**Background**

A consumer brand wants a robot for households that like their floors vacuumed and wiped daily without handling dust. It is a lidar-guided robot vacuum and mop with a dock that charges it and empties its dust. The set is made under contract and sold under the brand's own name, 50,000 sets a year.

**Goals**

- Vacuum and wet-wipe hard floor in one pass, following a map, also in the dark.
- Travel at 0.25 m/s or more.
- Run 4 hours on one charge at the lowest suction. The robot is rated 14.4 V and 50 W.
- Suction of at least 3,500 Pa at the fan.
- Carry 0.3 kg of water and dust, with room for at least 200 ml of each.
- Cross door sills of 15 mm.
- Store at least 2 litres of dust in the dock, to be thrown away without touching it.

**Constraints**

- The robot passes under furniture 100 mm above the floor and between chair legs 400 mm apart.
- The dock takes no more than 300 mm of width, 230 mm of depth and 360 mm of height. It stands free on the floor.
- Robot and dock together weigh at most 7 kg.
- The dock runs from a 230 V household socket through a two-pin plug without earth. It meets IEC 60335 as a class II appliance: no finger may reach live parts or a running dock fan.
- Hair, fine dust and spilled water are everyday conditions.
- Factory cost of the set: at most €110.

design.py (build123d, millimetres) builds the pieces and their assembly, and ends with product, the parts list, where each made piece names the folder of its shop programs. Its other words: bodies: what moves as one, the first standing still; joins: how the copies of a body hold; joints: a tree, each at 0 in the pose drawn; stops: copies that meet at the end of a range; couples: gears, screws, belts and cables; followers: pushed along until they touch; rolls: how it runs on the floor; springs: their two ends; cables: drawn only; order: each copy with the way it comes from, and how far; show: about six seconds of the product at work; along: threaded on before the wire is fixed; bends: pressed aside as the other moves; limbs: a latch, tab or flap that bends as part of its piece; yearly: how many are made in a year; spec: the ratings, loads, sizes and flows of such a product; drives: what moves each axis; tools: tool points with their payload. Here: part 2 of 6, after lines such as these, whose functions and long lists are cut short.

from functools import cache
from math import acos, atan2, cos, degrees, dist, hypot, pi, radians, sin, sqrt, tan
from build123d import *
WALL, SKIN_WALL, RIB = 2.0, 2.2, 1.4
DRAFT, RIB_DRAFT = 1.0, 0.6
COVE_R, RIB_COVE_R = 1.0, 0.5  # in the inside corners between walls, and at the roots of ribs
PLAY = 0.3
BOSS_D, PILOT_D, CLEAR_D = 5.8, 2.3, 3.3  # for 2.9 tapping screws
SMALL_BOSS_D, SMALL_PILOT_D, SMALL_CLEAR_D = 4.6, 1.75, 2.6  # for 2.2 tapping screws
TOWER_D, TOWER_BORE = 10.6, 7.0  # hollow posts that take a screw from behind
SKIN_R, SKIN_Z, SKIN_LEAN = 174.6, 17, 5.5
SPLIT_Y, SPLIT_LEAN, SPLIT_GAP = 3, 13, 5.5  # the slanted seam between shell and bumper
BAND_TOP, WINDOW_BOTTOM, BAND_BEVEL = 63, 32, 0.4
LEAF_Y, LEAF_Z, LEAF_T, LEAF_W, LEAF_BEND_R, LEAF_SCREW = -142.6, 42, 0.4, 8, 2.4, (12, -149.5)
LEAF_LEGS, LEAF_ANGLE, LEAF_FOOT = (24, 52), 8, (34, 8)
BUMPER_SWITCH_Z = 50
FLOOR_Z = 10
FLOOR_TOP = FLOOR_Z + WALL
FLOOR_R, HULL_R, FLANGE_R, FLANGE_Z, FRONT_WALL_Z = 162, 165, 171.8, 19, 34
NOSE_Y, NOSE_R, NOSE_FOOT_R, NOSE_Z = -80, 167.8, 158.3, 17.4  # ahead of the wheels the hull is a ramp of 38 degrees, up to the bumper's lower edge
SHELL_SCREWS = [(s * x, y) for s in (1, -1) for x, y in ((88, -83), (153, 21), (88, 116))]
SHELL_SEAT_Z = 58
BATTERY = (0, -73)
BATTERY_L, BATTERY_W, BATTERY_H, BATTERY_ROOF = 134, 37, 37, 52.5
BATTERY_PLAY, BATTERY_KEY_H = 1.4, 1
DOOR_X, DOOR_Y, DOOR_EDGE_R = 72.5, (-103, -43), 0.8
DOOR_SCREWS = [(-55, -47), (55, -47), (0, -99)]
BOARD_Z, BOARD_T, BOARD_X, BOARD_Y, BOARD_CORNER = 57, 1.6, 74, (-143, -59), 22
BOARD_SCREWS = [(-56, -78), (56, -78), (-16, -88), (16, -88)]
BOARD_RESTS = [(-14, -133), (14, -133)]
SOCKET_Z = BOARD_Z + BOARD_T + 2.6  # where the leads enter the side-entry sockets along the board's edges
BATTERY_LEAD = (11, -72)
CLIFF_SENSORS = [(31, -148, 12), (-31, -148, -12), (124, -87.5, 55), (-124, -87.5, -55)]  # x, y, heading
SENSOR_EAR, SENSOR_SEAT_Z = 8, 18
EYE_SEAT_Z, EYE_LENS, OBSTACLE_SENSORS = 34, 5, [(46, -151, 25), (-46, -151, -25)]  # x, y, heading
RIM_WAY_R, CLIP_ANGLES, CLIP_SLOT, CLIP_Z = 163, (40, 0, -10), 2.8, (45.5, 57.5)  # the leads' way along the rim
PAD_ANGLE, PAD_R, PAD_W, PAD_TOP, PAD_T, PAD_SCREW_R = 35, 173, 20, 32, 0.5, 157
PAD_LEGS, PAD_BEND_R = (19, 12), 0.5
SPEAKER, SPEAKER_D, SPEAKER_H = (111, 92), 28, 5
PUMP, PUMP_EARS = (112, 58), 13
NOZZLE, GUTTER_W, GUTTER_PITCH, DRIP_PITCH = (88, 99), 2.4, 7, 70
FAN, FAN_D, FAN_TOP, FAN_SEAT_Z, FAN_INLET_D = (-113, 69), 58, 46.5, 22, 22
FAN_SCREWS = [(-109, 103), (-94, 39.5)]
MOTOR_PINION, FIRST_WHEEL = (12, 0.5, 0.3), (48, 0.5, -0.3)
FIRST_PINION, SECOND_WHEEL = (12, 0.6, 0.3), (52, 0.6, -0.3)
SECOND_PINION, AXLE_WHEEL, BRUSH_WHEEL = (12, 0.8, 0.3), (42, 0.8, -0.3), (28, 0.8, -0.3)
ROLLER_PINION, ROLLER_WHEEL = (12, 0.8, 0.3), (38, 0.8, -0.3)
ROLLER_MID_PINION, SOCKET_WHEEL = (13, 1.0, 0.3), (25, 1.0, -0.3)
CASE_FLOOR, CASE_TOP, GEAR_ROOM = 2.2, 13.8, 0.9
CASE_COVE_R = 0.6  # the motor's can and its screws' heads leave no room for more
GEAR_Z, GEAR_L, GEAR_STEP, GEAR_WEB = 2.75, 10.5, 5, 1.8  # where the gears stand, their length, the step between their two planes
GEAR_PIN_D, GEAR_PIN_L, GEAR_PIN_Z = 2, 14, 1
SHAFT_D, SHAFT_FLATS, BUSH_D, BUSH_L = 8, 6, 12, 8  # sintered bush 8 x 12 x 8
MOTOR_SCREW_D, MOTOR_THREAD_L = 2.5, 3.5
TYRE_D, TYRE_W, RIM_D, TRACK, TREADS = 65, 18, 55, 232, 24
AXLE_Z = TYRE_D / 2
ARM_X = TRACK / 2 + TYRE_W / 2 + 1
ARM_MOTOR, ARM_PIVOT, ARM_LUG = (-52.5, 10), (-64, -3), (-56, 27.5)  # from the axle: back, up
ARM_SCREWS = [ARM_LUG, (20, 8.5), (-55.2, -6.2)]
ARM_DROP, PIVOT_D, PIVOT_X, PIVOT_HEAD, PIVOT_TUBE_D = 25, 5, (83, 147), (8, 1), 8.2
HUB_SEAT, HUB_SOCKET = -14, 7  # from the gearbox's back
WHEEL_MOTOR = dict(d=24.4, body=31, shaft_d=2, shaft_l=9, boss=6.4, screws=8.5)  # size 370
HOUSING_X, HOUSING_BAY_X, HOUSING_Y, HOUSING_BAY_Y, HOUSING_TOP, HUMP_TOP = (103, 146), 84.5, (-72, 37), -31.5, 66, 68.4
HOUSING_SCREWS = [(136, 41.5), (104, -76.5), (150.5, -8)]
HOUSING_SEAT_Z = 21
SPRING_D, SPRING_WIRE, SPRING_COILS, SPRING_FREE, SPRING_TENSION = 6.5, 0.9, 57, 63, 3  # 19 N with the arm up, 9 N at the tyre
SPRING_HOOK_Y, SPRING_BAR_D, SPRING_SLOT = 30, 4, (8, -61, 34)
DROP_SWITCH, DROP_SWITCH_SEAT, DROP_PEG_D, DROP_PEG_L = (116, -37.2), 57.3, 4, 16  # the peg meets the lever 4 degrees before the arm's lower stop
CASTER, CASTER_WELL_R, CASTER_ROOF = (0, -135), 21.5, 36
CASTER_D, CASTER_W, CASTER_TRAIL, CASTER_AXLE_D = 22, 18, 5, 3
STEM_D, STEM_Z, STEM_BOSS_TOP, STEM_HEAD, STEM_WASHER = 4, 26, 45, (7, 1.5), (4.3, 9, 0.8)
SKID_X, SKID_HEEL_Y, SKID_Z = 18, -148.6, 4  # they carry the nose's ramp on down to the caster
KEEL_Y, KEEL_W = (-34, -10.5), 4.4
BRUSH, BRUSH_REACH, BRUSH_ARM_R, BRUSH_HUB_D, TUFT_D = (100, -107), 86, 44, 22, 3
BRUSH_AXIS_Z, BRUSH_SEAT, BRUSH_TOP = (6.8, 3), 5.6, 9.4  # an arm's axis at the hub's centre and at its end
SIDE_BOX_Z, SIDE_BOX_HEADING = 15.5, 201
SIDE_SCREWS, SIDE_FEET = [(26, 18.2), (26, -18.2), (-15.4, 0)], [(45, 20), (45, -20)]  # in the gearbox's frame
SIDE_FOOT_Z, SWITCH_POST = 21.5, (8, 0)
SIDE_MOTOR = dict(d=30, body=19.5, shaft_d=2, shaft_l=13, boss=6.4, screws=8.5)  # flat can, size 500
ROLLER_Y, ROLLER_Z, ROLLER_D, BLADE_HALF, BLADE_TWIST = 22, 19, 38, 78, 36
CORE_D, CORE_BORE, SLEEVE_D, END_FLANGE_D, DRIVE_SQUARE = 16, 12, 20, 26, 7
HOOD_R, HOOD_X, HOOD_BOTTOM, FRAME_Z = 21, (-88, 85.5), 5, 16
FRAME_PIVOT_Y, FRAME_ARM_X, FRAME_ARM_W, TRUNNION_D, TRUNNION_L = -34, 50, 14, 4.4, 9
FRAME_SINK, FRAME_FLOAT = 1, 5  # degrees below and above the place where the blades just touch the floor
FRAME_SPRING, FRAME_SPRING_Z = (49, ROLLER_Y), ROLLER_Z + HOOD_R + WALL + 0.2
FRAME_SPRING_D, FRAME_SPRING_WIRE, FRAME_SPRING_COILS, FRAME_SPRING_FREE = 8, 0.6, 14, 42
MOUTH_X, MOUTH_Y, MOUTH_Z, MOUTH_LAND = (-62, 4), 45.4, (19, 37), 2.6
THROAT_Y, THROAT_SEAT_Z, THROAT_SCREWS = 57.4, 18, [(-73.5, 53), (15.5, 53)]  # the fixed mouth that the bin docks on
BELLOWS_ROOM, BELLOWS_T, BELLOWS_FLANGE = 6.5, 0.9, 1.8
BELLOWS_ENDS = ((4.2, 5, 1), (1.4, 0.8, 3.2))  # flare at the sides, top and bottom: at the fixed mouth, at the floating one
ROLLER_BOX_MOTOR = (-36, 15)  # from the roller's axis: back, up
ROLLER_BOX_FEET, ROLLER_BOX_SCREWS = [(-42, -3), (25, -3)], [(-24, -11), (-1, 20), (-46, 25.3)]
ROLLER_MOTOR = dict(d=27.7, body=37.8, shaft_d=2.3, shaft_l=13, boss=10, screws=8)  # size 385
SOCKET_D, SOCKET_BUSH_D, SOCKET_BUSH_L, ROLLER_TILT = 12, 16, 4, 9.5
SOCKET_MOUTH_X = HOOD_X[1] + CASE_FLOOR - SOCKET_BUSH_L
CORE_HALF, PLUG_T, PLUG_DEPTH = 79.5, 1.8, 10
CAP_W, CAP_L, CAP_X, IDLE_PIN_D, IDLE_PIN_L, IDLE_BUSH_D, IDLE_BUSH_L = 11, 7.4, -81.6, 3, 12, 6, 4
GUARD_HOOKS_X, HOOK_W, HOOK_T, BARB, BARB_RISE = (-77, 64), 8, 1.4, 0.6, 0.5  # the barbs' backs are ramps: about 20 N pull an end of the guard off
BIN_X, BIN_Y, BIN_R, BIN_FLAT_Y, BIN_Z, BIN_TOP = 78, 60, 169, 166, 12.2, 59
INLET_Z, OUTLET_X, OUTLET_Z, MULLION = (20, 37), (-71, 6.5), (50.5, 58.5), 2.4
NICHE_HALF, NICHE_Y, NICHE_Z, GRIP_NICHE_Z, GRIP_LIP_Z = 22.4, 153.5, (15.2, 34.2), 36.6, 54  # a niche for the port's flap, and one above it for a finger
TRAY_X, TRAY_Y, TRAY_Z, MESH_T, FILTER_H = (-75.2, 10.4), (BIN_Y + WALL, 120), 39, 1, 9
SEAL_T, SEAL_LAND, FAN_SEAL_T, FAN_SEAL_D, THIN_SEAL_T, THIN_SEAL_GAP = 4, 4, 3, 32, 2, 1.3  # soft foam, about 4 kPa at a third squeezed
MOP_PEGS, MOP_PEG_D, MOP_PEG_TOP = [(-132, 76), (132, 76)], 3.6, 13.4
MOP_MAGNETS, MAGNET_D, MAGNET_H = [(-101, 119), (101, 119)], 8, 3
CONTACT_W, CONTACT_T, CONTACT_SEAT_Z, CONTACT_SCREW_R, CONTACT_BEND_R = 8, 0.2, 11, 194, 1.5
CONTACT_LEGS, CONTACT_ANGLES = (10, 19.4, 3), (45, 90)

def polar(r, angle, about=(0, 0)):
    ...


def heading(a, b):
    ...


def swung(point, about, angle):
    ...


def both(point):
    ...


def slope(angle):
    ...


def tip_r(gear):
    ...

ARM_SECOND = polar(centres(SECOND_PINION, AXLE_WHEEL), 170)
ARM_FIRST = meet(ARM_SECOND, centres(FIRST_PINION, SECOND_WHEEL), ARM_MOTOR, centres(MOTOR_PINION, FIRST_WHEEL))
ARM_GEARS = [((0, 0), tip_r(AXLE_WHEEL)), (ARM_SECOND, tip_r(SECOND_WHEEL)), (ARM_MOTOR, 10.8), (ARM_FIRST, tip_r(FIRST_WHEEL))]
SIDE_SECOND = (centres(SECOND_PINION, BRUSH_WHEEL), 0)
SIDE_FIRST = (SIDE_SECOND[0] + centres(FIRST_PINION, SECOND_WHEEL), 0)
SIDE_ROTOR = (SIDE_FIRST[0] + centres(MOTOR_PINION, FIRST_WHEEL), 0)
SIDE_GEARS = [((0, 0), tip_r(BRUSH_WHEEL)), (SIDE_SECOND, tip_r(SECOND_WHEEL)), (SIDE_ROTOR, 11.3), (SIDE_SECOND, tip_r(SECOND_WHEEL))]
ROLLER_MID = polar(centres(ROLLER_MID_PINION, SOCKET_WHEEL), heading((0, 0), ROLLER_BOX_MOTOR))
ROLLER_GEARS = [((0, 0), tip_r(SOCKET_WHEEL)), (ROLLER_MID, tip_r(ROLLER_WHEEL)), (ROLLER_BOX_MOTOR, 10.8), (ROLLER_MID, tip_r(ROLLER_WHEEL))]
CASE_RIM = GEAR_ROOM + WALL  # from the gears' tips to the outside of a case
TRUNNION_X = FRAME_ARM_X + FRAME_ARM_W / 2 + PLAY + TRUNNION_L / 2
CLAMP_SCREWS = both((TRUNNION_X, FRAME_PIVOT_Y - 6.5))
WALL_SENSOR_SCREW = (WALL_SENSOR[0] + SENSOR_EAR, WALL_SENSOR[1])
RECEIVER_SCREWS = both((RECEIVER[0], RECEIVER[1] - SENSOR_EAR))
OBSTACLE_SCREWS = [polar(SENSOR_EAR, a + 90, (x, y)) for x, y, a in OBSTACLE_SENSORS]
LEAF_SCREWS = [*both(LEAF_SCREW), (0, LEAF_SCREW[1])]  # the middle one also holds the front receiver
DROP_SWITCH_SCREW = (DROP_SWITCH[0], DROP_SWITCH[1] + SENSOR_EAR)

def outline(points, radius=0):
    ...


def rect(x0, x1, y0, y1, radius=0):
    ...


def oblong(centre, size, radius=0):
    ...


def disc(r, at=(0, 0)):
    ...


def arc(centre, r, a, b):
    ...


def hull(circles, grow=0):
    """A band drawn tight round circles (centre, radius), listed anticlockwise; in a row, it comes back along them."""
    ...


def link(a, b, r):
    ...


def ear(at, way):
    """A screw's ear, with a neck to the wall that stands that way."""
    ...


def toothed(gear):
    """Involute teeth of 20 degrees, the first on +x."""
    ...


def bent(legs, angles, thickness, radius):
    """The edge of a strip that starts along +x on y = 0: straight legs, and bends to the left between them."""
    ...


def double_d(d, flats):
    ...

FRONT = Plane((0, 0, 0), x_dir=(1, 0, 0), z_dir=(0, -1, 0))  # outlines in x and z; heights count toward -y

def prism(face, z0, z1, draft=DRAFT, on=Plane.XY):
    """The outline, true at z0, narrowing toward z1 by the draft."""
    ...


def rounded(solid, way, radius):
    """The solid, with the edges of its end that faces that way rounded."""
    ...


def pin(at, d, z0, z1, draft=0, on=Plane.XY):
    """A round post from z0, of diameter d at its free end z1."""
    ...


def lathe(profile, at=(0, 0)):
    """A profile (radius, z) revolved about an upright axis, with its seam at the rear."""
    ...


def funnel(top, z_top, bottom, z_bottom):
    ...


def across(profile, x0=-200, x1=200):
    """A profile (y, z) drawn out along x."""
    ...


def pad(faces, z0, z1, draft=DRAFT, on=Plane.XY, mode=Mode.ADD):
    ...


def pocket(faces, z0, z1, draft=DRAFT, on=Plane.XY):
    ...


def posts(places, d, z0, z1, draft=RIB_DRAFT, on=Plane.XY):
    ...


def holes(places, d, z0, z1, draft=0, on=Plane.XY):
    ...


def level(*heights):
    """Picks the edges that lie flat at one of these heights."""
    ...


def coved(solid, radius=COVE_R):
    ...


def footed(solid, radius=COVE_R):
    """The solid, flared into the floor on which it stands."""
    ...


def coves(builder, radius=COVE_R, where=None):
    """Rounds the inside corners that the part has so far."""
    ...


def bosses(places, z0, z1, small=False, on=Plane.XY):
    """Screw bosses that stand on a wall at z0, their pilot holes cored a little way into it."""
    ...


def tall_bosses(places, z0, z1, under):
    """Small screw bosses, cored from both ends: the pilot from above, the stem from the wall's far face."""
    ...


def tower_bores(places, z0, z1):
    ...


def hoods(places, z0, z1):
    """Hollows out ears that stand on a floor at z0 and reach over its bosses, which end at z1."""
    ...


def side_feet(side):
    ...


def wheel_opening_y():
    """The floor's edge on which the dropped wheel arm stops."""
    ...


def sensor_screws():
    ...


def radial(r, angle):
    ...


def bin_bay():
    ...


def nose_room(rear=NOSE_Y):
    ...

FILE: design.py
def make_chassis():
    bay = BIN_X + 0.5
    frame_front, frame_rear = ROLLER_Y - 31, ROLLER_Y + 28.2
    fold_x, fold_y = (MOUTH_X[0] - BELLOWS_ROOM - 1, MOUTH_X[1] + BELLOWS_ROOM + 1), THROAT_Y - WALL - 1
    well = oblong(BATTERY, (BATTERY_L + 7, BATTERY_W + 3), 3)
    with BuildPart() as chassis:
        add(lathe([(0, FLOOR_Z), (FLOOR_R, FLOOR_Z), (HULL_R - 0.2, 13), (HULL_R, FLANGE_Z - WALL), (FLANGE_R, FLANGE_Z - WALL), (FLANGE_R, FLANGE_Z),
                   (HULL_R - WALL, FLANGE_Z), (HULL_R - WALL - 0.2, 13.8), (FLOOR_R - 0.9, FLOOR_TOP), (0, FLOOR_TOP)]))
        coves(chassis)
        pocket((rect(-200, 200, -200, SPLIT_Y + 2) - disc(HULL_R)).faces()[0], FLANGE_Z - WALL - COVE_R, FLANGE_Z, 0)
        add(nose_room(NOSE_Y - RIB), mode=Mode.SUBTRACT)
        front_wall = [(HULL_R, FLANGE_Z), (HULL_R - 0.2, FRONT_WALL_Z), (HULL_R - WALL + 0.2, FRONT_WALL_Z), (HULL_R - WALL, FLANGE_Z)]
        add(nose_room() & coved(lathe([(0, FLOOR_Z), (NOSE_FOOT_R, FLOOR_Z), (NOSE_R, NOSE_Z), (NOSE_R, FLANGE_Z), *front_wall, (HULL_R - WALL - 0.1, 16.1),
                                       (NOSE_FOOT_R - 0.7, FLOOR_TOP), (0, FLOOR_TOP)])))
        add(lathe(front_wall) & across([(NOSE_Y, 0), (-20, 0), (-50, 40), (NOSE_Y, 40)]))
        # the bin's bay
        add(bin_bay(), mode=Mode.SUBTRACT)
        for x in (-bay - 1.1, bay + 1.1):
            high, low = (prism(rect(x - 1.1, x + 1.1, BIN_Y - 1, rear), FLOOR_TOP, top, RIB_DRAFT) for rear, top in ((107, 44), (126, FLANGE_Z)))
            add([high, footed(low)])
        pad([rect(*sorted((s * (bay - 4), s * (bay + 2.2))), BIN_Y - 1.6, BIN_Y + 0.45) for s in (1, -1)], FLOOR_TOP, FLOOR_TOP + 1.6, 0)
        ribs = [prism(rect(-81, 81, -47.8, -46.2), FLOOR_TOP, 26, RIB_DRAFT)]
        ribs += [prism(rect(s * x - RIB / 2, s * x + RIB / 2, *y), FLOOR_TOP, 22, RIB_DRAFT) for s in (1, -1) for x, y in ((79, (-92, -47)), (30, (-52, frame_front - 7)))]
        ribs += [Rot(0, 0, a) * prism(rect(r, HULL_R - WALL, -RIB / 2, RIB / 2), FLOOR_TOP, FLOOR_TOP + 3, 0) for b, r in ((24, 112), (46, 140)) for a in (b, 180 - b)]
        add([footed(rib, RIB_COVE_R) for rib in ribs])
        # battery well with the recess for its door
        step = prism(rect(-DOOR_X - WALL, DOOR_X + WALL, DOOR_Y[0] - WALL, DOOR_Y[1] + WALL, 5), FLOOR_TOP, FLOOR_TOP + WALL, 0)
        add(footed(step + prism(oblong(BATTERY, (BATTERY_L + 7 + 2 * WALL, BATTERY_W + 3 + 2 * WALL), 5), FLOOR_TOP, BATTERY_ROOF)))
        add(rounded(prism(rect(-DOOR_X, DOOR_X, *DOOR_Y, 3), FLOOR_Z, FLOOR_TOP, 0), (0, 0, 1), DOOR_EDGE_R), mode=Mode.SUBTRACT)
        add(rounded(prism(well, FLOOR_TOP, BATTERY_ROOF - WALL), (0, 0, 1), COVE_R), mode=Mode.SUBTRACT)
        ribs = [oblong((x, BATTERY[1]), (RIB, BATTERY_W + 4)) for x in (-40, 40)] + [oblong((0, BATTERY[1] + s * 8), (BATTERY_L + 8, RIB)) for s in (1, -1)]
        room = prism(oblong(BATTERY, (BATTERY_L + BATTERY_PLAY + 0.7, BATTERY_W + BATTERY_PLAY + 0.6)), FLOOR_TOP, BATTERY_ROOF - WALL, 0.55)
        add([prism(rib, BATTERY_ROOF - 1, 30, RIB_DRAFT) - room for rib in ribs])  # they centre the pack
        pocket(oblong(BATTERY_LEAD, (12, 14), 2), BATTERY_ROOF - WALL, BATTERY_ROOF, 0)
        posts(DOOR_SCREWS, SMALL_BOSS_D, FLOOR_TOP + 1, FLOOR_TOP + 7)
        holes(DOOR_SCREWS, SMALL_PILOT_D, FLOOR_TOP, FLOOR_TOP + 7)
        bosses(BOARD_SCREWS, BATTERY_ROOF, BOARD_Z, small=True)
        # caster well
        add(footed(pin(CASTER, 2 * (CASTER_WELL_R + WALL), FLOOR_TOP, CASTER_ROOF, DRAFT) + pin(CASTER, 8, CASTER_ROOF, STEM_BOSS_TOP, RIB_DRAFT)))
        add(rounded(pin(CASTER, 2 * CASTER_WELL_R, FLOOR_Z, CASTER_ROOF - WALL, DRAFT), (0, 0, 1), COVE_R), mode=Mode.SUBTRACT)
        holes([CASTER], STEM_D + 0.2, CASTER_ROOF - WALL, STEM_BOSS_TOP)
        posts(BOARD_RESTS, 3, CASTER_ROOF, BOARD_Z)
        ramp = across([(1.2 - NOSE_R, NOSE_Z - 0.9), (SKID_HEEL_Y - 2, SKID_Z), (SKID_HEEL_Y - 0.2, SKID_Z), (SKID_HEEL_Y, FLOOR_Z + 1), (1 - NOSE_FOOT_R, FLOOR_Z + 1), (1.4 - NOSE_R, NOSE_Z + 0.6)])
        add([ramp & prism(rect(x - 1.1, x + 1.1, -SKIN_R, CASTER[1]), FLANGE_Z + 1, SKID_Z - 1, RIB_DRAFT) for x in (-SKID_X, SKID_X)])
        keel = across([(KEEL_Y[0], FLOOR_Z), (KEEL_Y[1] - 7, HOOD_BOTTOM), (KEEL_Y[1] - 0.2, HOOD_BOTTOM), (KEEL_Y[1], FLOOR_Z)])
        add(keel & prism(rect(-KEEL_W / 2, KEEL_W / 2, -50, 0), FLOOR_Z + 1, SKID_Z))  # leads a sill under the roller's guard
        bosses(LEAF_SCREWS, CASTER_ROOF, LEAF_Z, small=True)
        # openings for the roller unit and the wheels, with their seats
        pocket([rect(HOOD_X[0] - 2, HOUSING_X[0], frame_front, frame_rear), rect(82, HOUSING_X[0], frame_front - 20, frame_front), rect(*fold_x, frame_rear, fold_y)]
               + [rect(*sorted((s * (HOUSING_X[0] + 2.5), s * (HOUSING_X[1] - 2.5))), wheel_opening_y(), HOUSING_Y[1] - 2.2, 1) for s in (1, -1)], FLOOR_Z, FLOOR_TOP, 0)
        rest_y, rest_z = swung((frame_front - 2.5, FRAME_Z - WALL), (FRAME_PIVOT_Y, FRAME_Z), -FRAME_SINK)
        pad([oblong((x, rest_y - 1.5), (FRAME_ARM_W, 3)) for x in (-FRAME_ARM_X, FRAME_ARM_X)], FLOOR_TOP, rest_z, 0)
        pad([oblong((x, FRAME_PIVOT_Y), (WALL, 9)) for s in (1, -1) for x in (s * (TRUNNION_X - 3.5), s * (TRUNNION_X + 2))], FLOOR_TOP, FRAME_Z)
        for s in (1, -1):
            holes([(FRAME_PIVOT_Y, FRAME_Z)], TRUNNION_D + PLAY, s * (TRUNNION_X - TRUNNION_L / 2 - 1), s * (TRUNNION_X + TRUNNION_L / 2), on=Plane.YZ)
        bosses(THROAT_SCREWS, FLOOR_TOP, THROAT_SEAT_Z, small=True)
        bosses(CLAMP_SCREWS, FLOOR_TOP, FRAME_Z + 2.4, small=True)
        bosses([p for q in HOUSING_SCREWS for p in both(q)], FLOOR_TOP, HOUSING_SEAT_Z)
        # side brush drives, sensors, fan, pump and speaker
        holes(both(BRUSH), BUSH_D + 2 * WALL + 0.8, FLOOR_Z, FLOOR_TOP)
        posts([p for p in side_feet(1) + side_feet(-1) if p[1] < DOOR_Y[0] - 6], BOSS_D + 0.4, FLOOR_TOP, FLOOR_TOP + WALL, 0)
        bosses(side_feet(1) + side_feet(-1), FLOOR_TOP + WALL, SIDE_FOOT_Z)
        pocket([Pos(x, y) * Rot(0, 0, a) * oblong((0, 0), (14.4, 7.4), 1) for x, y, a in CLIFF_SENSORS], FLOOR_Z, FLOOR_TOP, 0)
        bosses(sensor_screws(), FLOOR_TOP, SENSOR_SEAT_Z, small=True)
        bosses(radial(PAD_SCREW_R, PAD_ANGLE), FLOOR_TOP, FLANGE_Z, small=True)
        tall_bosses(OBSTACLE_SCREWS, FLOOR_TOP, EYE_SEAT_Z, FLOOR_Z)
        tall_bosses([WALL_SENSOR_SCREW], FLOOR_TOP, WINDOW_BOTTOM, FLOOR_Z)
        bosses(FAN_SCREWS, FLOOR_TOP, FAN_SEAT_Z)
        bosses([(PUMP[0], PUMP[1] + s * PUMP_EARS) for s in (1, -1)], FLOOR_TOP, FLANGE_Z, small=True)
        add(footed(pin(SPEAKER, SPEAKER_D + 3.4, FLOOR_TOP, FLOOR_TOP + SPEAKER_H, RIB_DRAFT), RIB_COVE_R))
        holes([SPEAKER], SPEAKER_D + 0.2, FLOOR_TOP + SPEAKER_H, FLOOR_TOP, RIB_DRAFT)
        holes([SPEAKER] + [polar(7, 60 * k, SPEAKER) for k in range(6)], 3, FLOOR_Z, FLOOR_TOP)
        posts([NOZZLE], 3, FLOOR_TOP, FLOOR_TOP + 7)
        holes([NOZZLE], 1.4, FLOOR_Z, FLOOR_TOP + 7)
        posts(MOP_PEGS, MOP_PEG_D + 3.2, FLOOR_TOP, MOP_PEG_TOP + 1.8)
        holes(MOP_PEGS, MOP_PEG_D + PLAY, FLOOR_Z, MOP_PEG_TOP + PLAY, 3)
        posts(MOP_MAGNETS, MAGNET_D + 3, FLOOR_TOP, FLOOR_Z + MAGNET_H + 1.5, 0)
        holes(MOP_MAGNETS, MAGNET_D + 0.2, FLOOR_Z, FLOOR_Z + MAGNET_H)
        tall_bosses(RECEIVER_SCREWS, FLOOR_Z + MAGNET_H + 1.5, EYE_SEAT_Z, FLOOR_Z + MAGNET_H)
        for turn in [Rot(0, 0, b) for a in CLIP_ANGLES for b in (a, 180 - a)]:  # forks that hold the leads
            pad(turn * oblong((RIM_WAY_R - 0.1, 0), (CLIP_SLOT + 3.3, 2.4)), FLANGE_Z, CLIP_Z[1], 0.55)
            pad(turn * rect(RIM_WAY_R - 0.1 - (CLIP_SLOT + 3.3) / 2 - 0.1, HULL_R - 1, -1.3, 1.3) & disc(FLOOR_R + 1.2), FLOOR_TOP, FLANGE_Z, 0.55)
            pocket(turn * oblong((RIM_WAY_R - 0.1, 0), (CLIP_SLOT, 4)), CLIP_Z[1], CLIP_Z[0], 0.55)
        add([footed(pin(p, TOWER_D, FLOOR_TOP, SHELL_SEAT_Z, RIB_DRAFT)) for p in SHELL_SCREWS])
        tower_bores(SHELL_SCREWS, FLOOR_Z, SHELL_SEAT_Z)
    return chassis.part


def make_battery_door():
    with BuildPart() as door:
        pad(rect(-DOOR_X + PLAY, DOOR_X - PLAY, DOOR_Y[0] + PLAY, DOOR_Y[1] - PLAY, 3), FLOOR_Z, FLOOR_TOP, 0)
        fillet(door.edges().group_by(Axis.Z)[-1], DOOR_EDGE_R)
        holes(DOOR_SCREWS, SMALL_CLEAR_D, FLOOR_Z, FLOOR_TOP)
    return door.part


def make_battery_pad():
    """It presses the pack against the roof of its well, and takes up its half millimetre of scatter."""
    with BuildPart() as cushion:
        pad(oblong((0, 0), (BATTERY_L - 34, BATTERY_W - 20), 2), 0, THIN_SEAL_T, 0)
    return cushion.part


def board_outline():
    front, rear = BOARD_Y
    return [(-BOARD_X, rear), (-BOARD_X, front + BOARD_CORNER), (-BOARD_X + BOARD_CORNER, front), (BOARD_X - BOARD_CORNER, front), (BOARD_X, front + BOARD_CORNER), (BOARD_X, rear)]


def make_main_board():
    with BuildPart() as board:
        pad(outline(board_outline()), 0, BOARD_T, 0)
        holes(BOARD_SCREWS, SMALL_CLEAR_D + 0.1, 0, BOARD_T)
    return board.part


LEAF_NECK = 1


def make_bumper_spring():
    """A double leaf, its rear face on y = 0 and its foot's underside on z = 0."""
    low = LEAF_BEND_R + LEAF_T + LEAF_NECK
    arm = bent(LEAF_LEGS, [LEAF_ANGLE], LEAF_T, LEAF_BEND_R).mirror(Plane.XZ)
    foot_plane = Plane((0, -LEAF_FOOT[1] - LEAF_BEND_R - LEAF_T, 0), x_dir=(0, 1, 0), z_dir=(1, 0, 0))
    with BuildPart() as spring:
        pad(arm, low, low + LEAF_W, 0)
        mirror(about=Plane.YZ)
        pad(bent((LEAF_FOOT[1], LEAF_NECK), [90], LEAF_T, LEAF_BEND_R), -LEAF_FOOT[0] / 2, LEAF_FOOT[0] / 2, 0, foot_plane)
        holes([(x, y - LEAF_Y) for x, y in LEAF_SCREWS], SMALL_CLEAR_D, 0, LEAF_T)
    return spring.part


def contact_strip(legs, angles, thickness, radius, width, hole):
    with BuildPart() as strip:
        pad(bent(legs, angles, thickness, radius), -width / 2, width / 2, 0, FRONT)
        holes([(hole, 0)], SMALL_CLEAR_D, 0, thickness)
    return strip.part


PAD_START = PAD_R - PAD_T - PAD_BEND_R - PAD_LEGS[0]
CONTACT_START = CONTACT_SCREW_R + 4


def make_charging_pad():
    return contact_strip(PAD_LEGS, [90], PAD_T, PAD_BEND_R, PAD_W, PAD_SCREW_R - PAD_START)


def make_dock_contact():
    return contact_strip(CONTACT_LEGS, CONTACT_ANGLES, CONTACT_T, CONTACT_BEND_R, CONTACT_W, CONTACT_START - CONTACT_SCREW_R)


# Gears, about z

def lighten(gear, hub_r, z0, z1):
    """Leaves a web in the middle of a wheel, between its hub and its rim."""
    rim_r, depth = tip_r(gear) - 2.25 * gear[1] - 1.6, (z1 - z0 - GEAR_WEB) / 2
    add([lathe([(hub_r, z), (rim_r, z), (rim_r, z + depth), (hub_r, z + depth)]) for z in (z0, z1 - depth)], mode=Mode.SUBTRACT)


def pinion(gear, shaft_d, length):
    with BuildPart() as part:
        pad(toothed(gear), 0, length, 0)
        holes([(0, 0)], shaft_d - 0.08, 0, length)  # pressed on the motor's knurled shaft
    return part.part


def make_motor_pinion():
    return pinion(MOTOR_PINION, WHEEL_MOTOR["shaft_d"], GEAR_STEP - 0.3)


def make_roller_pinion():
    return pinion(ROLLER_PINION, ROLLER_MOTOR["shaft_d"], GEAR_STEP - 0.3)


FIRST_WHEEL_Z, SECOND_WHEEL_Z = (1.2, GEAR_STEP - 0.2), (GEAR_STEP + 0.5, GEAR_L - 1.2)


def double_gear(wheel, small, wheel_z, small_z):
    with BuildPart() as gear:
        pad(toothed(wheel), *wheel_z, 0)
        lighten(wheel, tip_r(small) + 0.3, *wheel_z)
        pad(toothed(small), *small_z, 0)
        posts([(0, 0)], 5.4, 0, GEAR_L, 0)
        holes([(0, 0)], GEAR_PIN_D + 0.12, 0, GEAR_L)
    return gear.part


def make_first_gear():
    return double_gear(FIRST_WHEEL, FIRST_PINION, FIRST_WHEEL_Z, (FIRST_WHEEL_Z[1], GEAR_L))


def make_second_gear():
    return double_gear(SECOND_WHEEL, SECOND_PINION, SECOND_WHEEL_Z, (0, SECOND_WHEEL_Z[0]))


def make_roller_gear():
    return double_gear(ROLLER_WHEEL, ROLLER_MID_PINION, SECOND_WHEEL_Z, (0, SECOND_WHEEL_Z[0]))


def output_gear(gear, end, flats_l, pilot_d, pilot_l, top=GEAR_STEP):
    """A wheel on a shaft that runs down through the bush to its end, with two flats and a screw hole."""
    with BuildPart() as part:
        pad(toothed(gear), 0, GEAR_STEP, 0)
        lighten(gear, SHAFT_D / 2 + 0.6, 0, GEAR_STEP)
        posts([(0, 0)], SHAFT_D + 1.2, 0, CASE_FLOOR - GEAR_Z + 0.15, 0)  # thrust collar
        posts([(0, 0)], SHAFT_D - 0.3, 0, end + flats_l, 0.7)
        pad(double_d(SHAFT_D - 0.4, SHAFT_FLATS), end + flats_l, end, 0.7)
        if top > GEAR_STEP:
            posts([(0, 0)], 7, GEAR_STEP, CASE_TOP - GEAR_Z - 0.3, 0.7)  # thrust shoulder
            posts([(0, 0)], 4.8, GEAR_STEP, top, 0.7)  # runs in the cover
        holes([(0, 0)], pilot_d, end, end + pilot_l)
        holes([(0, 0)], 1.8, top, end + pilot_l + 1.5, 0.7)
    return part.part


def make_axle_gear():
    return output_gear(AXLE_WHEEL, HUB_SEAT - GEAR_Z, HUB_SOCKET, PILOT_D, 8.5, CASE_TOP + CASE_FLOOR - GEAR_Z - 0.2)


def make_brush_gear():
    return output_gear(BRUSH_WHEEL, BRUSH_SEAT - SIDE_BOX_Z - GEAR_Z, BRUSH_TOP - BRUSH_SEAT, SMALL_PILOT_D, 6)


def make_socket_gear():
    end = CASE_FLOOR - SOCKET_BUSH_L - GEAR_Z
    with BuildPart() as gear:
        pad(toothed(SOCKET_WHEEL), 0, GEAR_STEP, 0)
        lighten(SOCKET_WHEEL, SOCKET_D / 2 + 0.6, 0, GEAR_STEP)
        posts([(0, 0)], SOCKET_D + 1.2, 0, CASE_FLOOR - GEAR_Z + 0.15, 0)
        posts([(0, 0)], SOCKET_D - 0.16, 0, end, 0.5)
        posts([(0, 0)], 5.4, GEAR_STEP, CASE_TOP - GEAR_Z - 0.3, 0.5)  # thrust shoulder
        posts([(0, 0)], 3.8, GEAR_STEP, CASE_TOP + CASE_FLOOR - GEAR_Z - 0.2, 0.5)
        pocket(oblong((0, 0), (DRIVE_SQUARE + PLAY,) * 2, 1), end, GEAR_STEP - WALL, RIB_DRAFT)
        holes([(0, 0)], 2, GEAR_STEP - WALL, CASE_TOP - GEAR_Z - 1.5)
    return gear.part


# Gearboxes: the case's back lies on z = 0

def case_walls(gears, pins, screws):
    pad([disc(SMALL_BOSS_D / 2 + 0.6, p) for p in screws], 0, CASE_FLOOR)
    pad(hull(gears, CASE_RIM), 0, CASE_TOP)
    posts(screws, SMALL_BOSS_D, CASE_FLOOR, CASE_TOP, DRAFT)
    add(rounded(prism(hull(gears, GEAR_ROOM + 0.12), CASE_TOP, CASE_FLOOR), (0, 0, -1), CASE_COVE_R), mode=Mode.SUBTRACT)
    holes(screws, SMALL_PILOT_D, CASE_TOP - 6, CASE_TOP)
    holes(screws, SMALL_PILOT_D - 0.2, CASE_TOP - 6, CASE_FLOOR, DRAFT)
    posts(pins, 5, CASE_FLOOR, GEAR_Z - 0.15, 0)
    holes(pins, GEAR_PIN_D, GEAR_PIN_Z, GEAR_Z)


def cover_plate(gears, pins, screws):
    top = CASE_TOP + CASE_FLOOR
    pad([hull(gears, CASE_RIM)] + [disc(SMALL_BOSS_D / 2 + 1.1, p) for p in screws], CASE_TOP, top, 0)
    add(prism(hull(gears, GEAR_ROOM), CASE_TOP, CASE_TOP - 0.8, 0) - prism(hull(gears, GEAR_ROOM - 1), CASE_TOP, CASE_TOP - 0.8, 0))  # register
    posts(pins, 5, CASE_TOP, GEAR_Z + GEAR_L + 0.15, 0)
    holes(pins, GEAR_PIN_D + 0.1, GEAR_Z + GEAR_L, GEAR_PIN_Z + GEAR_PIN_L + 0.05)
    holes(screws, SMALL_CLEAR_D, CASE_TOP, top)
    holes(screws, 4.6, top - 1, top)


def motor_screws(at, gear_at, motor):
    return [polar(motor["screws"], heading(at, gear_at) + a, at) for a in (90, -90)]


def motor_seat(at, gear_at, motor, z0):
    holes([at], motor["boss"] + 0.1, z0, z0 + CASE_FLOOR)  # the motor's boss sets the first mesh
    holes(motor_screws(at, gear_at, motor), MOTOR_SCREW_D + 0.3, z0, z0 + CASE_FLOOR)


def bush_seat(d, length):
    posts([(0, 0)], d + 2 * WALL, 0, CASE_FLOOR - length)
    holes([(0, 0)], d - 0.08, CASE_FLOOR - length, CASE_FLOOR)
    if length > 2 * CASE_FLOOR:
        holes([(0, 0)], d - 0.08, CASE_FLOOR - length, -CASE_FLOOR, 0.7)  # lead-in


def arm_plate(z0, z1, draft=0):
    pad([link(ARM_MOTOR, ARM_LUG, 3.6), hull([(ARM_MOTOR, 11), (ARM_PIVOT, PIVOT_TUBE_D / 2 + 1.1), (ARM_FIRST, 11)])], z0, z1, draft)


TUBE_END, TUBE_LAND = HOUSING_BAY_X + WALL + 0.5 - ARM_X, 3


def arm_case(side):
    with BuildPart() as case:
        arm_plate(0, CASE_FLOOR, DRAFT)
        case_walls(ARM_GEARS, [ARM_FIRST, ARM_SECOND], ARM_SCREWS)
        motor_seat(ARM_MOTOR, ARM_FIRST, WHEEL_MOTOR, 0)
        bush_seat(BUSH_D, BUSH_L)
        posts([ARM_PIVOT], PIVOT_TUBE_D, 0, TUBE_END)
        posts([ARM_PIVOT], PIVOT_TUBE_D, CASE_FLOOR, CASE_TOP)
        posts([ARM_LUG], DROP_PEG_D, 0, -DROP_PEG_L)  # works the drop switch
        coves(case, CASE_COVE_R, level(0))
        holes([ARM_PIVOT], PIVOT_D + 0.25, TUBE_END, TUBE_END + TUBE_LAND)
        holes([ARM_PIVOT], PIVOT_D + 0.25, TUBE_END, TUBE_END + 0.5, 45)  # lead-in
        holes([ARM_PIVOT], PIVOT_D + 0.35, CASE_TOP, TUBE_END + TUBE_LAND, 0.55)  # the pin bears at the tube's end and in the cover
        if side < 0:
            mirror(about=Plane.YZ, mode=Mode.REPLACE)
    return case.part


def arm_cover(side):
    top = CASE_TOP + CASE_FLOOR
    with BuildPart() as cover:
        arm_plate(CASE_TOP, top)
        cover_plate(ARM_GEARS, [ARM_FIRST, ARM_SECOND], ARM_SCREWS)
        posts([ARM_PIVOT], PIVOT_TUBE_D, top, HOUSING_X[1] - WALL - 0.5 - ARM_X, 0)
        holes([ARM_PIVOT], PIVOT_D + PLAY, CASE_TOP, top + WALL)
        holes([(0, 0)], 5.05, CASE_TOP, top)
        if side < 0:
            mirror(about=Plane.YZ, mode=Mode.REPLACE)
    return cover.part


def make_left_arm_case():
    return arm_case(1)


def make_right_arm_case():
    return arm_case(-1)


def make_left_arm_cover():
    return arm_cover(1)


def make_right_arm_cover():
    return arm_cover(-1)


PIVOT = (ARM_PIVOT[0], AXLE_Z + ARM_PIVOT[1])
SPRING_X = ARM_X + (CASE_FLOOR + CASE_TOP) / 2
SPRING_Y, SPRING_Z = (ARM_LUG[0] - (SMALL_BOSS_D + SPRING_WIRE) / 2, SPRING_HOOK_Y + (SPRING_BAR_D + SPRING_WIRE) / 2), AXLE_Z + ARM_LUG[1]  # its hooks go round lug and bar


def lead_window():
    return oblong((ARM_PIVOT[0] + 4, SOCKET_Z - 3), (12, 9), 2)

def housing_plan(inset):
    (x0, x1), (y0, y1) = HOUSING_X, HOUSING_Y
    return outline([(HOUSING_BAY_X + inset, y0 + inset), (x1 - inset, y0 + inset), (x1 - inset, y1 - inset), (x0 + inset, y1 - inset),
                    (x0 + inset, HOUSING_BAY_Y - inset), (HOUSING_BAY_X + inset, HOUSING_BAY_Y - inset)], 5 - inset)


def wheel_housing(side):
    (x0, x1), roof = HOUSING_X, HOUSING_TOP - WALL
    slot_x = (SPRING_X - SPRING_SLOT[0] / 2, SPRING_X + SPRING_SLOT[0] / 2)
    with BuildPart() as housing:
        pad(housing_plan(0), FLOOR_TOP, HOUSING_TOP, RIB_DRAFT)
        pad(rect(x0 + 1.2, ARM_X + WALL, -19, 19, 2), roof, HUMP_TOP)  # over the tyre
        pad([ear(p, a) for p, a in zip(HOUSING_SCREWS, (270, 90, 180))], FLOOR_TOP, HOUSING_SEAT_Z + WALL, RIB_DRAFT)
        coves(housing, RIB_COVE_R)
        add(rounded(prism(housing_plan(WALL), FLOOR_TOP, roof, RIB_DRAFT), (0, 0, 1), COVE_R), mode=Mode.SUBTRACT)
        add(rounded(prism(rect(x0 + 1.2 + WALL, ARM_X, -17, 17, 1), roof - COVE_R, HUMP_TOP - WALL, 0), (0, 0, 1), 0.8), mode=Mode.SUBTRACT)
        hoods(HOUSING_SCREWS, FLOOR_TOP, HOUSING_SEAT_Z)
        # the spring is hooked in through a slot in the roof, round a bar that is closed at both ends
        pocket(rect(*slot_x, *SPRING_SLOT[1:], 1), roof, HOUSING_TOP, 0)
        pad([rect(x, x + WALL, SPRING_HOOK_Y - 4, HOUSING_Y[1] - 1.2) for x in (slot_x[0] - WALL, slot_x[1])], roof, SPRING_Z - 2.6, RIB_DRAFT)
        posts([(SPRING_HOOK_Y, SPRING_Z)], SPRING_BAR_D, slot_x[0] - 1, slot_x[1] + 1, 0, Plane.YZ)
        pad(oblong((ARM_X + CASE_TOP + 1, 4), (1.8, 6)), roof, AXLE_Z + tip_r(AXLE_WHEEL) + CASE_RIM, RIB_DRAFT)  # the arm's upper stop
        bosses([DROP_SWITCH_SCREW], roof, DROP_SWITCH_SEAT, small=True)
        posts([PIVOT], PIVOT_D + 4, HOUSING_BAY_X + 1, PIVOT_X[0], 0, Plane.YZ)
        posts([PIVOT], PIVOT_D + 4, x1 - 1, PIVOT_X[1], 0, Plane.YZ)
        holes([PIVOT], PIVOT_D - 0.08, *PIVOT_X, on=Plane.YZ)
        holes([PIVOT], PIVOT_D - 0.08, PIVOT_X[0], PIVOT_X[0] + 0.5, 45, Plane.YZ)  # lead-in
        pocket(lead_window(), HOUSING_BAY_X, HOUSING_BAY_X + 3, 0, Plane.YZ)
        if side < 0:
            mirror(about=Plane.YZ, mode=Mode.REPLACE)
    return housing.part


def make_left_wheel_housing():
    return wheel_housing(1)


def make_right_wheel_housing():
    return wheel_housing(-1)


WHEEL_FACES = (-1 - TYRE_W, -1)
RIM_RISE = TYRE_W * slope(RIB_DRAFT)


def make_wheel_hub():
    inner, outer = WHEEL_FACES
    r, web = RIM_D / 2, HUB_SEAT - WALL
    with BuildPart() as hub:
        add(lathe([(0, web), (r - WALL, web), (r - WALL + 0.1, inner), (r - RIM_RISE, inner), (r, outer), (r - WALL + 0.3, outer), (r - WALL, HUB_SEAT), (0, HUB_SEAT)]))
        posts([(0, 0)], SHAFT_D + 2 * WALL, HUB_SEAT, HUB_SEAT + HUB_SOCKET)
        coves(hub)
        pad([Rot(0, 0, 60 * k) * rect(5, r - 1.2, -RIB / 2, RIB / 2) for k in range(6)], HUB_SEAT, HUB_SEAT + 6, RIB_DRAFT)
        coves(hub, RIB_COVE_R)
        pocket(double_d(SHAFT_D - 0.3, SHAFT_FLATS + 0.1), HUB_SEAT + HUB_SOCKET, HUB_SEAT, 0.7)
        holes([(0, 0)], CLEAR_D, web, HUB_SEAT)
    return hub.part


def make_tyre():
    inner, outer = WHEEL_FACES
    r, middle = TYRE_D / 2, sum(WHEEL_FACES) / 2
    with BuildPart() as tyre:
        add(lathe([(RIM_D / 2 - RIM_RISE, inner), (r - 1, inner), (r, inner + 1), (r, outer - 1), (r - 1, outer), (RIM_D / 2, outer)]))
        for end, first in ((inner, 0.25), (outer, 0.75)):  # staggered tread
            pocket([Rot(0, 0, 360 * (k + first) / TREADS) * rect(r - 1.8, r + 1, -1.3, 1.3) for k in range(TREADS)], end, middle + (end - middle) / 18)
    return tyre.part


def make_side_gearbox_case():
    seat = SIDE_FOOT_Z - SIDE_BOX_Z
    with BuildPart() as case:
        pad(link(*SIDE_FEET, TOWER_D / 2 - 0.3), 0, seat + WALL)
        case_walls(SIDE_GEARS, [SIDE_FIRST, SIDE_SECOND], SIDE_SCREWS)
        bush_seat(BUSH_D, BUSH_L)
        holes(SIDE_FEET, BOSS_D + 0.3, 0, seat, RIB_DRAFT)
        holes(SIDE_FEET, CLEAR_D, seat, seat + WALL)
    return case.part


def make_side_gearbox_cover():
    with BuildPart() as cover:
        cover_plate(SIDE_GEARS, [SIDE_FIRST, SIDE_SECOND], SIDE_SCREWS)
        motor_seat(SIDE_ROTOR, SIDE_FIRST, SIDE_MOTOR, CASE_TOP)
        bosses([SWITCH_POST], CASE_TOP + CASE_FLOOR, BUMPER_SWITCH_Z - SIDE_BOX_Z, small=True)  # carries the bumper switch
    return cover.part


BRUSH_DROOP = degrees(atan2(BRUSH_AXIS_Z[0] - BRUSH_AXIS_Z[1], BRUSH_ARM_R))
TUFT_ROOT = BRUSH_ARM_R - 14


def brush_arm_plane(angle):
    """Heights count outward along an arm of a side brush."""
    return Plane((0, 0, BRUSH_AXIS_Z[0]), x_dir=(*polar(1, angle + 90), 0), z_dir=(*polar(1, angle), -slope(BRUSH_DROOP)))


def make_side_brush_hub():
    r, low = BRUSH_HUB_D / 2, BRUSH_SEAT - 1.5
    with BuildPart() as hub:
        add(lathe([(0, low), (3.2, low), (3.4, low - 0.8), (r - 2, low - 0.8), (r, BRUSH_SEAT), (r, BRUSH_TOP - 2), (r - 1, BRUSH_TOP), (0, BRUSH_TOP)]))
        for angle in (0, 120, 240):
            posts([(0, 0)], TUFT_D + 1.7, r - 3, BRUSH_ARM_R, 0, brush_arm_plane(angle))
            holes([(0, 0)], TUFT_D, TUFT_ROOT, BRUSH_ARM_R, on=brush_arm_plane(angle))
        pocket(double_d(SHAFT_D - 0.3, SHAFT_FLATS + 0.1), BRUSH_TOP, BRUSH_SEAT, 0.7)
        holes([(0, 0)], SMALL_CLEAR_D, low, BRUSH_SEAT)
    return hub.part


# Caster: the swivel's axis is z

CASTER_AXLE = (CASTER_TRAIL, CASTER_D / 2)
FORK_HALF, FORK_Z, FORK_TOP = CASTER_W / 2 + 3, 7, CASTER_ROOF - WALL - STEM_WASHER[2] - 0.05


def make_caster_fork():
    top, reach = FORK_TOP, CASTER_D / 2 + 2.6
    with BuildPart() as fork:
        pad(rect(-FORK_HALF, FORK_HALF, CASTER_TRAIL - reach, CASTER_TRAIL + reach, 5), FORK_Z, top)
        pocket(rect(-FORK_HALF + 2.5, FORK_HALF - 2.5, CASTER_TRAIL - reach + WALL, CASTER_TRAIL + reach - WALL, 2.5), FORK_Z, top - WALL)
        posts([(0, 0)], 8, top - WALL, STEM_Z + STEM_HEAD[1])
        holes([(0, 0)], STEM_D - 0.08, STEM_Z, top)
        holes([CASTER_AXLE], CASTER_AXLE_D - 0.08, -FORK_HALF, FORK_HALF, on=Plane.YZ)
    return fork.part


def make_caster_roller():
    half, r, bore = CASTER_W / 2, CASTER_D / 2, CASTER_AXLE_D / 2 + 0.08
    with BuildPart() as roller:
        with BuildSketch(Plane.XZ):
            with BuildLine():
                ThreePointArc((r - 2, -half), (r, 0), (r - 2, half))
                Polyline((r - 2, half), (bore + half * slope(0.7), half), (bore, 0), (bore + half * slope(0.7), -half), (r - 2, -half))
            make_face()
        revolve(axis=Axis.Z)
        add([lathe([(3.4, s * half), (r - 3.6, s * half), (r - 3.8, s), (3.6, s)]) for s in (1, -1)], mode=Mode.SUBTRACT)
    return roller.part


STEM_GROOVE = (3.2, STEM_BOSS_TOP + 0.2 - STEM_Z, STEM_BOSS_TOP + 0.85 - STEM_Z)  # for an E-clip DIN 6799
STEM_L = STEM_GROOVE[2] + 1.6


def make_caster_stem():
    (head_d, head_h), (groove_d, g0, g1), r = STEM_HEAD, STEM_GROOVE, STEM_D / 2
    with BuildPart() as stem:
        add(lathe([(0, 0), (head_d / 2 - 0.3, 0), (head_d / 2, 0.3), (head_d / 2, head_h), (r, head_h), (r, g0), (groove_d / 2, g0), (groove_d / 2, g1), (r, g1),
                   (r, STEM_L - 0.4), (r - 0.4, STEM_L), (0, STEM_L)]))
    return stem.part


# Roller unit

def arch(r, foot):
    """The hood's section in y and z."""
    centre = (ROLLER_Y, ROLLER_Z)
    left, right = polar(r, 176, centre), polar(r, 4, centre)
    points = [left, *((ROLLER_Y - half, z) for half, z in foot), *((ROLLER_Y + half, z) for half, z in foot[::-1]), right]
    return Face(Wire([arc(centre, r, 4, 176), *(Edge.make_line(a, b) for a, b in zip(points, points[1:]))]))


HOOD_HALF = HOOD_R + WALL + 0.15
HOOK_Y = HOOD_HALF + PLAY  # from the roller's axis to the inner face of the guard's hooks
FLANGE_ROOT_Z = (FRAME_Z - WALL - COVE_R, FRAME_Z + COVE_R)
FRAME_BOSSES = [(ROLLER_Y + u, ROLLER_Z + v) for u, v in ROLLER_BOX_FEET]


def mouth():
    return prism(rect(*MOUTH_X, *MOUTH_Z, 1), -MOUTH_Y, -ROLLER_Y, RIB_DRAFT, FRONT)


def cap_slot():
    """The roller's bearing cap slides up into this."""
    return prism(rect(ROLLER_Y - CAP_W / 2 - 0.1, ROLLER_Y + CAP_W / 2 + 0.1, HOOD_BOTTOM, ROLLER_Z + CAP_W / 2 + 0.1), HOOD_X[0], HOOD_X[0] + 2.6, 0, Plane.YZ)


def make_roller_frame():
    (x0, x1), (m0, m1) = HOOD_X, MOUTH_X
    room = (prism(arch(HOOD_R, [(HOOD_R + 0.15, HOOD_BOTTOM)]), x0, x1, 0, Plane.YZ) & prism(rect(x0 + WALL, 99, ROLLER_Y - 30, ROLLER_Y + 30), HOOD_BOTTOM, 45, RIB_DRAFT)).solid()
    room = room.fillet(COVE_R, room.faces().sort_by(Axis.X)[0].edges().sort_by(Axis.Z)[1:])
    with BuildPart() as frame:
        pad(arch(HOOD_R + WALL, [(HOOD_HALF, FRAME_Z), (HOOD_HALF - 0.15, HOOD_BOTTOM)]), x0, x1, 0, Plane.YZ)
        pad([rect(x0, x1, ROLLER_Y - 28, ROLLER_Y + 27.8), rect(x1 - 9, x1, FRAME_BOSSES[0][0] - 3, ROLLER_Y - 27)]
            + [rect(x - FRAME_ARM_W / 2, x + FRAME_ARM_W / 2, FRAME_PIVOT_Y, ROLLER_Y - 27) for x in (-FRAME_ARM_X, FRAME_ARM_X)], FRAME_Z - WALL, FRAME_Z, 0)
        coves(frame)
        for s in (1, -1):
            posts([(FRAME_PIVOT_Y, FRAME_Z)], TRUNNION_D, s * (FRAME_ARM_X - FRAME_ARM_W / 2), s * (TRUNNION_X + TRUNNION_L / 2), 0, Plane.YZ)
            pad([rect(x - 0.9, x + 0.9, FRAME_PIVOT_Y, ROLLER_Y - 22) for x in (s * (FRAME_ARM_X - 5), s * (FRAME_ARM_X + 5))], FRAME_Z, FRAME_Z + 2.8, 0)
        posts(FRAME_BOSSES, SMALL_BOSS_D, x1, x1 - 8, 0, Plane.YZ)
        holes(FRAME_BOSSES, SMALL_PILOT_D, x1, x1 - 6, on=Plane.YZ)
        pad(rect(m0 - 3.2, m1 + 3.2, ROLLER_Y, MOUTH_Y + 1), FRAME_Z, MOUTH_Z[1] + MOUTH_LAND, RIB_DRAFT)  # the mouth to the bin
        pocket(rect(m0 - BELLOWS_ROOM - 0.7, m1 + BELLOWS_ROOM + 0.7, MOUTH_Y, THROAT_Y), FLANGE_ROOT_Z[0], MOUTH_Z[1] + MOUTH_LAND, 0)  # its face, and room for the bellows
        posts([FRAME_SPRING], FRAME_SPRING_D + 3.2, FRAME_SPRING_Z - 1.8, FRAME_SPRING_Z + 2.5)
        holes([FRAME_SPRING], FRAME_SPRING_D + 0.5, FRAME_SPRING_Z + 2.5, FRAME_SPRING_Z, 5)
        add(room, mode=Mode.SUBTRACT)
        add([mouth(), cap_slot()], mode=Mode.SUBTRACT)
        pocket([rect(x - HOOK_W / 2 - 0.5, x + HOOK_W / 2 + 0.5, *sorted((ROLLER_Y + s * (HOOD_HALF + 0.05), ROLLER_Y + s * (HOOK_Y + HOOK_T + 0.8))))
                for x in GUARD_HOOKS_X for s in (1, -1)], *FLANGE_ROOT_Z, 0)
    return frame.part


BELLOWS_L = THROAT_Y - WALL - MOUTH_Y


def throat(grow=0, flare=(0, 0, 0)):
    """The passage from roller to bin, in x and z."""
    side, top, bottom = (grow + f for f in flare)
    return rect(MOUTH_X[0] - side, MOUTH_X[1] + side, MOUTH_Z[0] - bottom, MOUTH_Z[1] + top, 1 + side)


def bellows_fold(grow):
    """One fold, its waist the throat; heights count from the fixed mouth toward the roller."""
    return [funnel(throat(grow), BELLOWS_L / 2, throat(grow, flare), z) for flare, z in zip(BELLOWS_ENDS, (0, BELLOWS_L))]


def make_inlet_bellows():
    """It joins the floating mouth to the fixed one; its fold and its slant give the 7 mm by which the first rises."""
    fixed, floating = BELLOWS_ENDS
    with BuildPart() as bellows:
        add(bellows_fold(1.35 * BELLOWS_T))
        pad(throat(BELLOWS_FLANGE, fixed), 0, BELLOWS_T, 0)
        pad(throat(BELLOWS_FLANGE, floating), BELLOWS_L - BELLOWS_T, BELLOWS_L, 0)
        add(bellows_fold(0), mode=Mode.SUBTRACT)
    return bellows.part


def throat_screw_holes(top=THROAT_SEAT_Z + WALL + 0.1):
    return [pin((x, THROAT_Y - y), SMALL_CLEAR_D, 0.1 - THROAT_SEAT_Z, -top, on=FRONT) for x, y in THROAT_SCREWS]


def make_inlet_frame():
    """The fixed mouth; its face toward the bin lies on z = 0."""
    (left, _), (right, screw_y) = THROAT_SCREWS
    with BuildPart() as plate:
        pad([rect(MOUTH_X[0] - BELLOWS_ROOM, MOUTH_X[1] + BELLOWS_ROOM, FLOOR_TOP, MOUTH_Z[1] + 7, 1), rect(left - 3.5, right + 3.5, FLOOR_TOP, THROAT_SEAT_Z + WALL + 0.2)], 0, WALL, 0)
        pad([rect(x - 3.4, x + 3.4, THROAT_SEAT_Z - 0.03, THROAT_SEAT_Z + WALL + 0.03) for x in (left, right)], WALL, THROAT_Y - screw_y + 2.7, 0.55)
        pocket(throat(), 0, WALL, 0)
        add(throat_screw_holes(), mode=Mode.SUBTRACT)
    return plate.part


def hook_profile(s):
    outer, catch = HOOK_Y + HOOK_T + 0.7, FRAME_Z + 0.1
    return [(ROLLER_Y + s * y, z) for y, z in ((HOOK_Y, HOOD_BOTTOM), (HOOK_Y + HOOK_T, HOOD_BOTTOM), (outer, catch), (outer + BARB, catch + BARB_RISE), (outer + BARB, catch + BARB_RISE + 0.4),
                                               (outer - 0.4, catch + 3.3), (HOOK_Y + 0.7, catch + 3.3), (HOOK_Y + 0.7, catch))]


def make_roller_guard():
    (x0, x1), low = HOOD_X, HOOD_BOTTOM - WALL
    half = HOOK_Y + HOOK_T
    with BuildPart() as guard:
        add(across([(ROLLER_Y - half + 1.2, low), (ROLLER_Y + half - 1.2, low), (ROLLER_Y + half, low + 1.2), (ROLLER_Y + half, HOOD_BOTTOM), (ROLLER_Y - half, HOOD_BOTTOM),
                    (ROLLER_Y - half, low + 1.2)], x0, x1 - 0.6))
        pocket(oblong((0, ROLLER_Y), (2 * BLADE_HALF + 3, 29), 2), low, HOOD_BOTTOM, 0)
        pad(rect(x0, x0 + WALL, ROLLER_Y - CAP_W / 2 + 0.1, ROLLER_Y + CAP_W / 2 - 0.1), HOOD_BOTTOM, ROLLER_Z - CAP_W / 2 - 0.1, RIB_DRAFT)  # holds the cap up
        for x in GUARD_HOOKS_X:
            add([across(hook_profile(s)) & prism(oblong((x, ROLLER_Y), (HOOK_W, 80)), HOOD_BOTTOM, 25, 3) for s in (1, -1)])
    return guard.part


def make_pivot_clamp():
    """About its screw; it lies over a trunnion of the roller frame."""
    reach = FRAME_PIVOT_Y - CLAMP_SCREWS[0][1]
    with BuildPart() as clamp:
        pad(rect(-4, 4, -3.6, reach + 4.4, 2), 0, WALL, 0)
        pad([oblong((0, reach + s * 3.2), (6, 1.6)) for s in (1, -1)], 0, -2.3, 0)
        holes([(0, 0)], SMALL_CLEAR_D, 0, WALL)
    return clamp.part


def make_roller_gearbox_case():
    with BuildPart() as case:
        pad([link(ROLLER_BOX_FEET[0], ROLLER_BOX_MOTOR, 3.2), link((0, -3), ROLLER_BOX_FEET[1], 3.2)], 0, CASE_FLOOR, 0)
        pad(Pos(-ROLLER_Y, -ROLLER_Z) * arch(HOOD_R + WALL, [(HOOD_HALF, HOOD_BOTTOM + 0.2)]), 0, CASE_FLOOR, 0)  # closes the hood
        case_walls(ROLLER_GEARS, [ROLLER_MID], ROLLER_BOX_SCREWS)
        motor_seat(ROLLER_BOX_MOTOR, ROLLER_MID, ROLLER_MOTOR, 0)
        bush_seat(SOCKET_BUSH_D, SOCKET_BUSH_L)
        holes(ROLLER_BOX_FEET, SMALL_CLEAR_D, 0, CASE_FLOOR)
    return case.part


def make_roller_gearbox_cover():
    with BuildPart() as cover:
        cover_plate(ROLLER_GEARS, [ROLLER_MID], ROLLER_BOX_SCREWS)
        holes([(0, 0)], 4.05, CASE_TOP, CASE_TOP + CASE_FLOOR)
    return cover.part


def make_roller_core():
    with BuildPart() as core:
        Cylinder(CORE_D / 2, 2 * CORE_HALF)
        Cylinder(CORE_BORE / 2, 2 * CORE_HALF, mode=Mode.SUBTRACT)
    return core.part


def chevron(section, half_length=BLADE_HALF):
    """A section that winds one way from the roller's middle to each end."""
    half = Solid.extrude_linear_with_rotation(Rot(0, 0, -BLADE_TWIST / 2) * section, (0, 0, 0), (0, 0, half_length), BLADE_TWIST * half_length / BLADE_HALF)
    return [half, half.mirror(Plane.XY)]


def make_roller_sleeve():
    with BuildPart() as sleeve:
        Cylinder(SLEEVE_D / 2, 2 * BLADE_HALF)
        for angle in (90, 270):
            add(chevron(Rot(0, 0, angle) * rect(SLEEVE_D / 2 - 1, ROLLER_D / 2 - 0.1, -0.8, 0.8)))
        Cylinder(CORE_D / 2, 2 * BLADE_HALF, mode=Mode.SUBTRACT)
    return sleeve.part


def end_plug():
    """Flange and hollow spigot of a roller's end, the core's end on z = 0."""
    posts([(0, 0)], END_FLANGE_D, 0, PLUG_T, 0)
    posts([(0, 0)], CORE_BORE - 0.24, 0, -PLUG_DEPTH, 0.55)
    holes([(0, 0)], CORE_BORE - 3.6, -PLUG_DEPTH, 0, RIB_DRAFT)


def make_roller_drive_plug():
    end, knee = HOOD_X[1] + GEAR_Z + 2 - CORE_HALF, SOCKET_MOUTH_X + 2 - CORE_HALF
    with BuildPart() as plug:
        end_plug()
        pad(oblong((0, 0), (DRIVE_SQUARE + 0.1,) * 2, 1.2), PLUG_T, knee, RIB_DRAFT)
        pad(oblong((0, 0), (DRIVE_SQUARE - 0.1,) * 2, 1.3), knee, end, ROLLER_TILT + 2)  # tapered, so that the roller tilts out of its socket
        holes([(0, 0)], 3, 0, end - 1.5, RIB_DRAFT)
    return plug.part


def make_roller_idle_plug():
    with BuildPart() as plug:
        end_plug()
        posts([(0, 0)], 5.6, 0, -4.8)
        holes([(0, 0)], IDLE_PIN_D - 0.06, -4.8, PLUG_T)
    return plug.part


def make_roller_bearing_cap():
    """Its inner face on z = 0; the square neck slides into the hood's slot."""
    with BuildPart() as cap:
        posts([(0, 0)], IDLE_BUSH_D + 4, 0, WALL, 0)
        posts([(0, 0)], END_FLANGE_D - 4, WALL, 2 * WALL, 0)  # hair shield
        pad(oblong((0, 0), (CAP_W, CAP_W), 1), 2 * WALL, CAP_L - 0.5, 0)
        holes([(0, 0)], IDLE_BUSH_D - 0.08, 0, IDLE_BUSH_L)
        holes([(0, 0)], IDLE_PIN_D + 1, IDLE_BUSH_L, CAP_L)
    return cap.part


# Bin with its tank, air duct and mop

def bin_plan(inset=0, corner=None):
    return (rect(-BIN_X + inset, BIN_X - inset, BIN_Y + inset, BIN_FLAT_Y - inset, corner or 3 - inset) & disc(BIN_R - inset)).faces()[0]


def tray_plan(grow=0):
    return rect(TRAY_X[0] - grow, TRAY_X[1] + grow, TRAY_Y[0] - grow, TRAY_Y[1] + grow, 3 + grow)


def outlet_slots(top):
    """The way to the fan, in x and z: two slots with a mullion between them."""
    middle = sum(OUTLET_X) / 2
    return [rect(*x, OUTLET_Z[0], top, 1) for x in ((OUTLET_X[0], middle - MULLION / 2), (middle + MULLION / 2, OUTLET_X[1]))]


def bin_windows():
    """Where the air comes in from the roller, and where it leaves for the fan; the bin's top closes the slots."""
    return [prism(face, -BIN_Y, -BIN_Y - 2.6, 0, FRONT) for face in (rect(*MOUTH_X, *INLET_Z, 1), *outlet_slots(BIN_TOP + 1))]


NICHE_WALL_Y = NICHE_Y - 2.4


def bin_niches():
    return [rounded(prism(rect(-NICHE_HALF, NICHE_HALF, *z, 1), -BIN_FLAT_Y, -NICHE_Y, RIB_DRAFT, FRONT), (0, -1, 0), radius)
            for z, radius in ((NICHE_Z, 0.45), ((GRIP_NICHE_Z, BIN_TOP + 1.5), 0.8))]
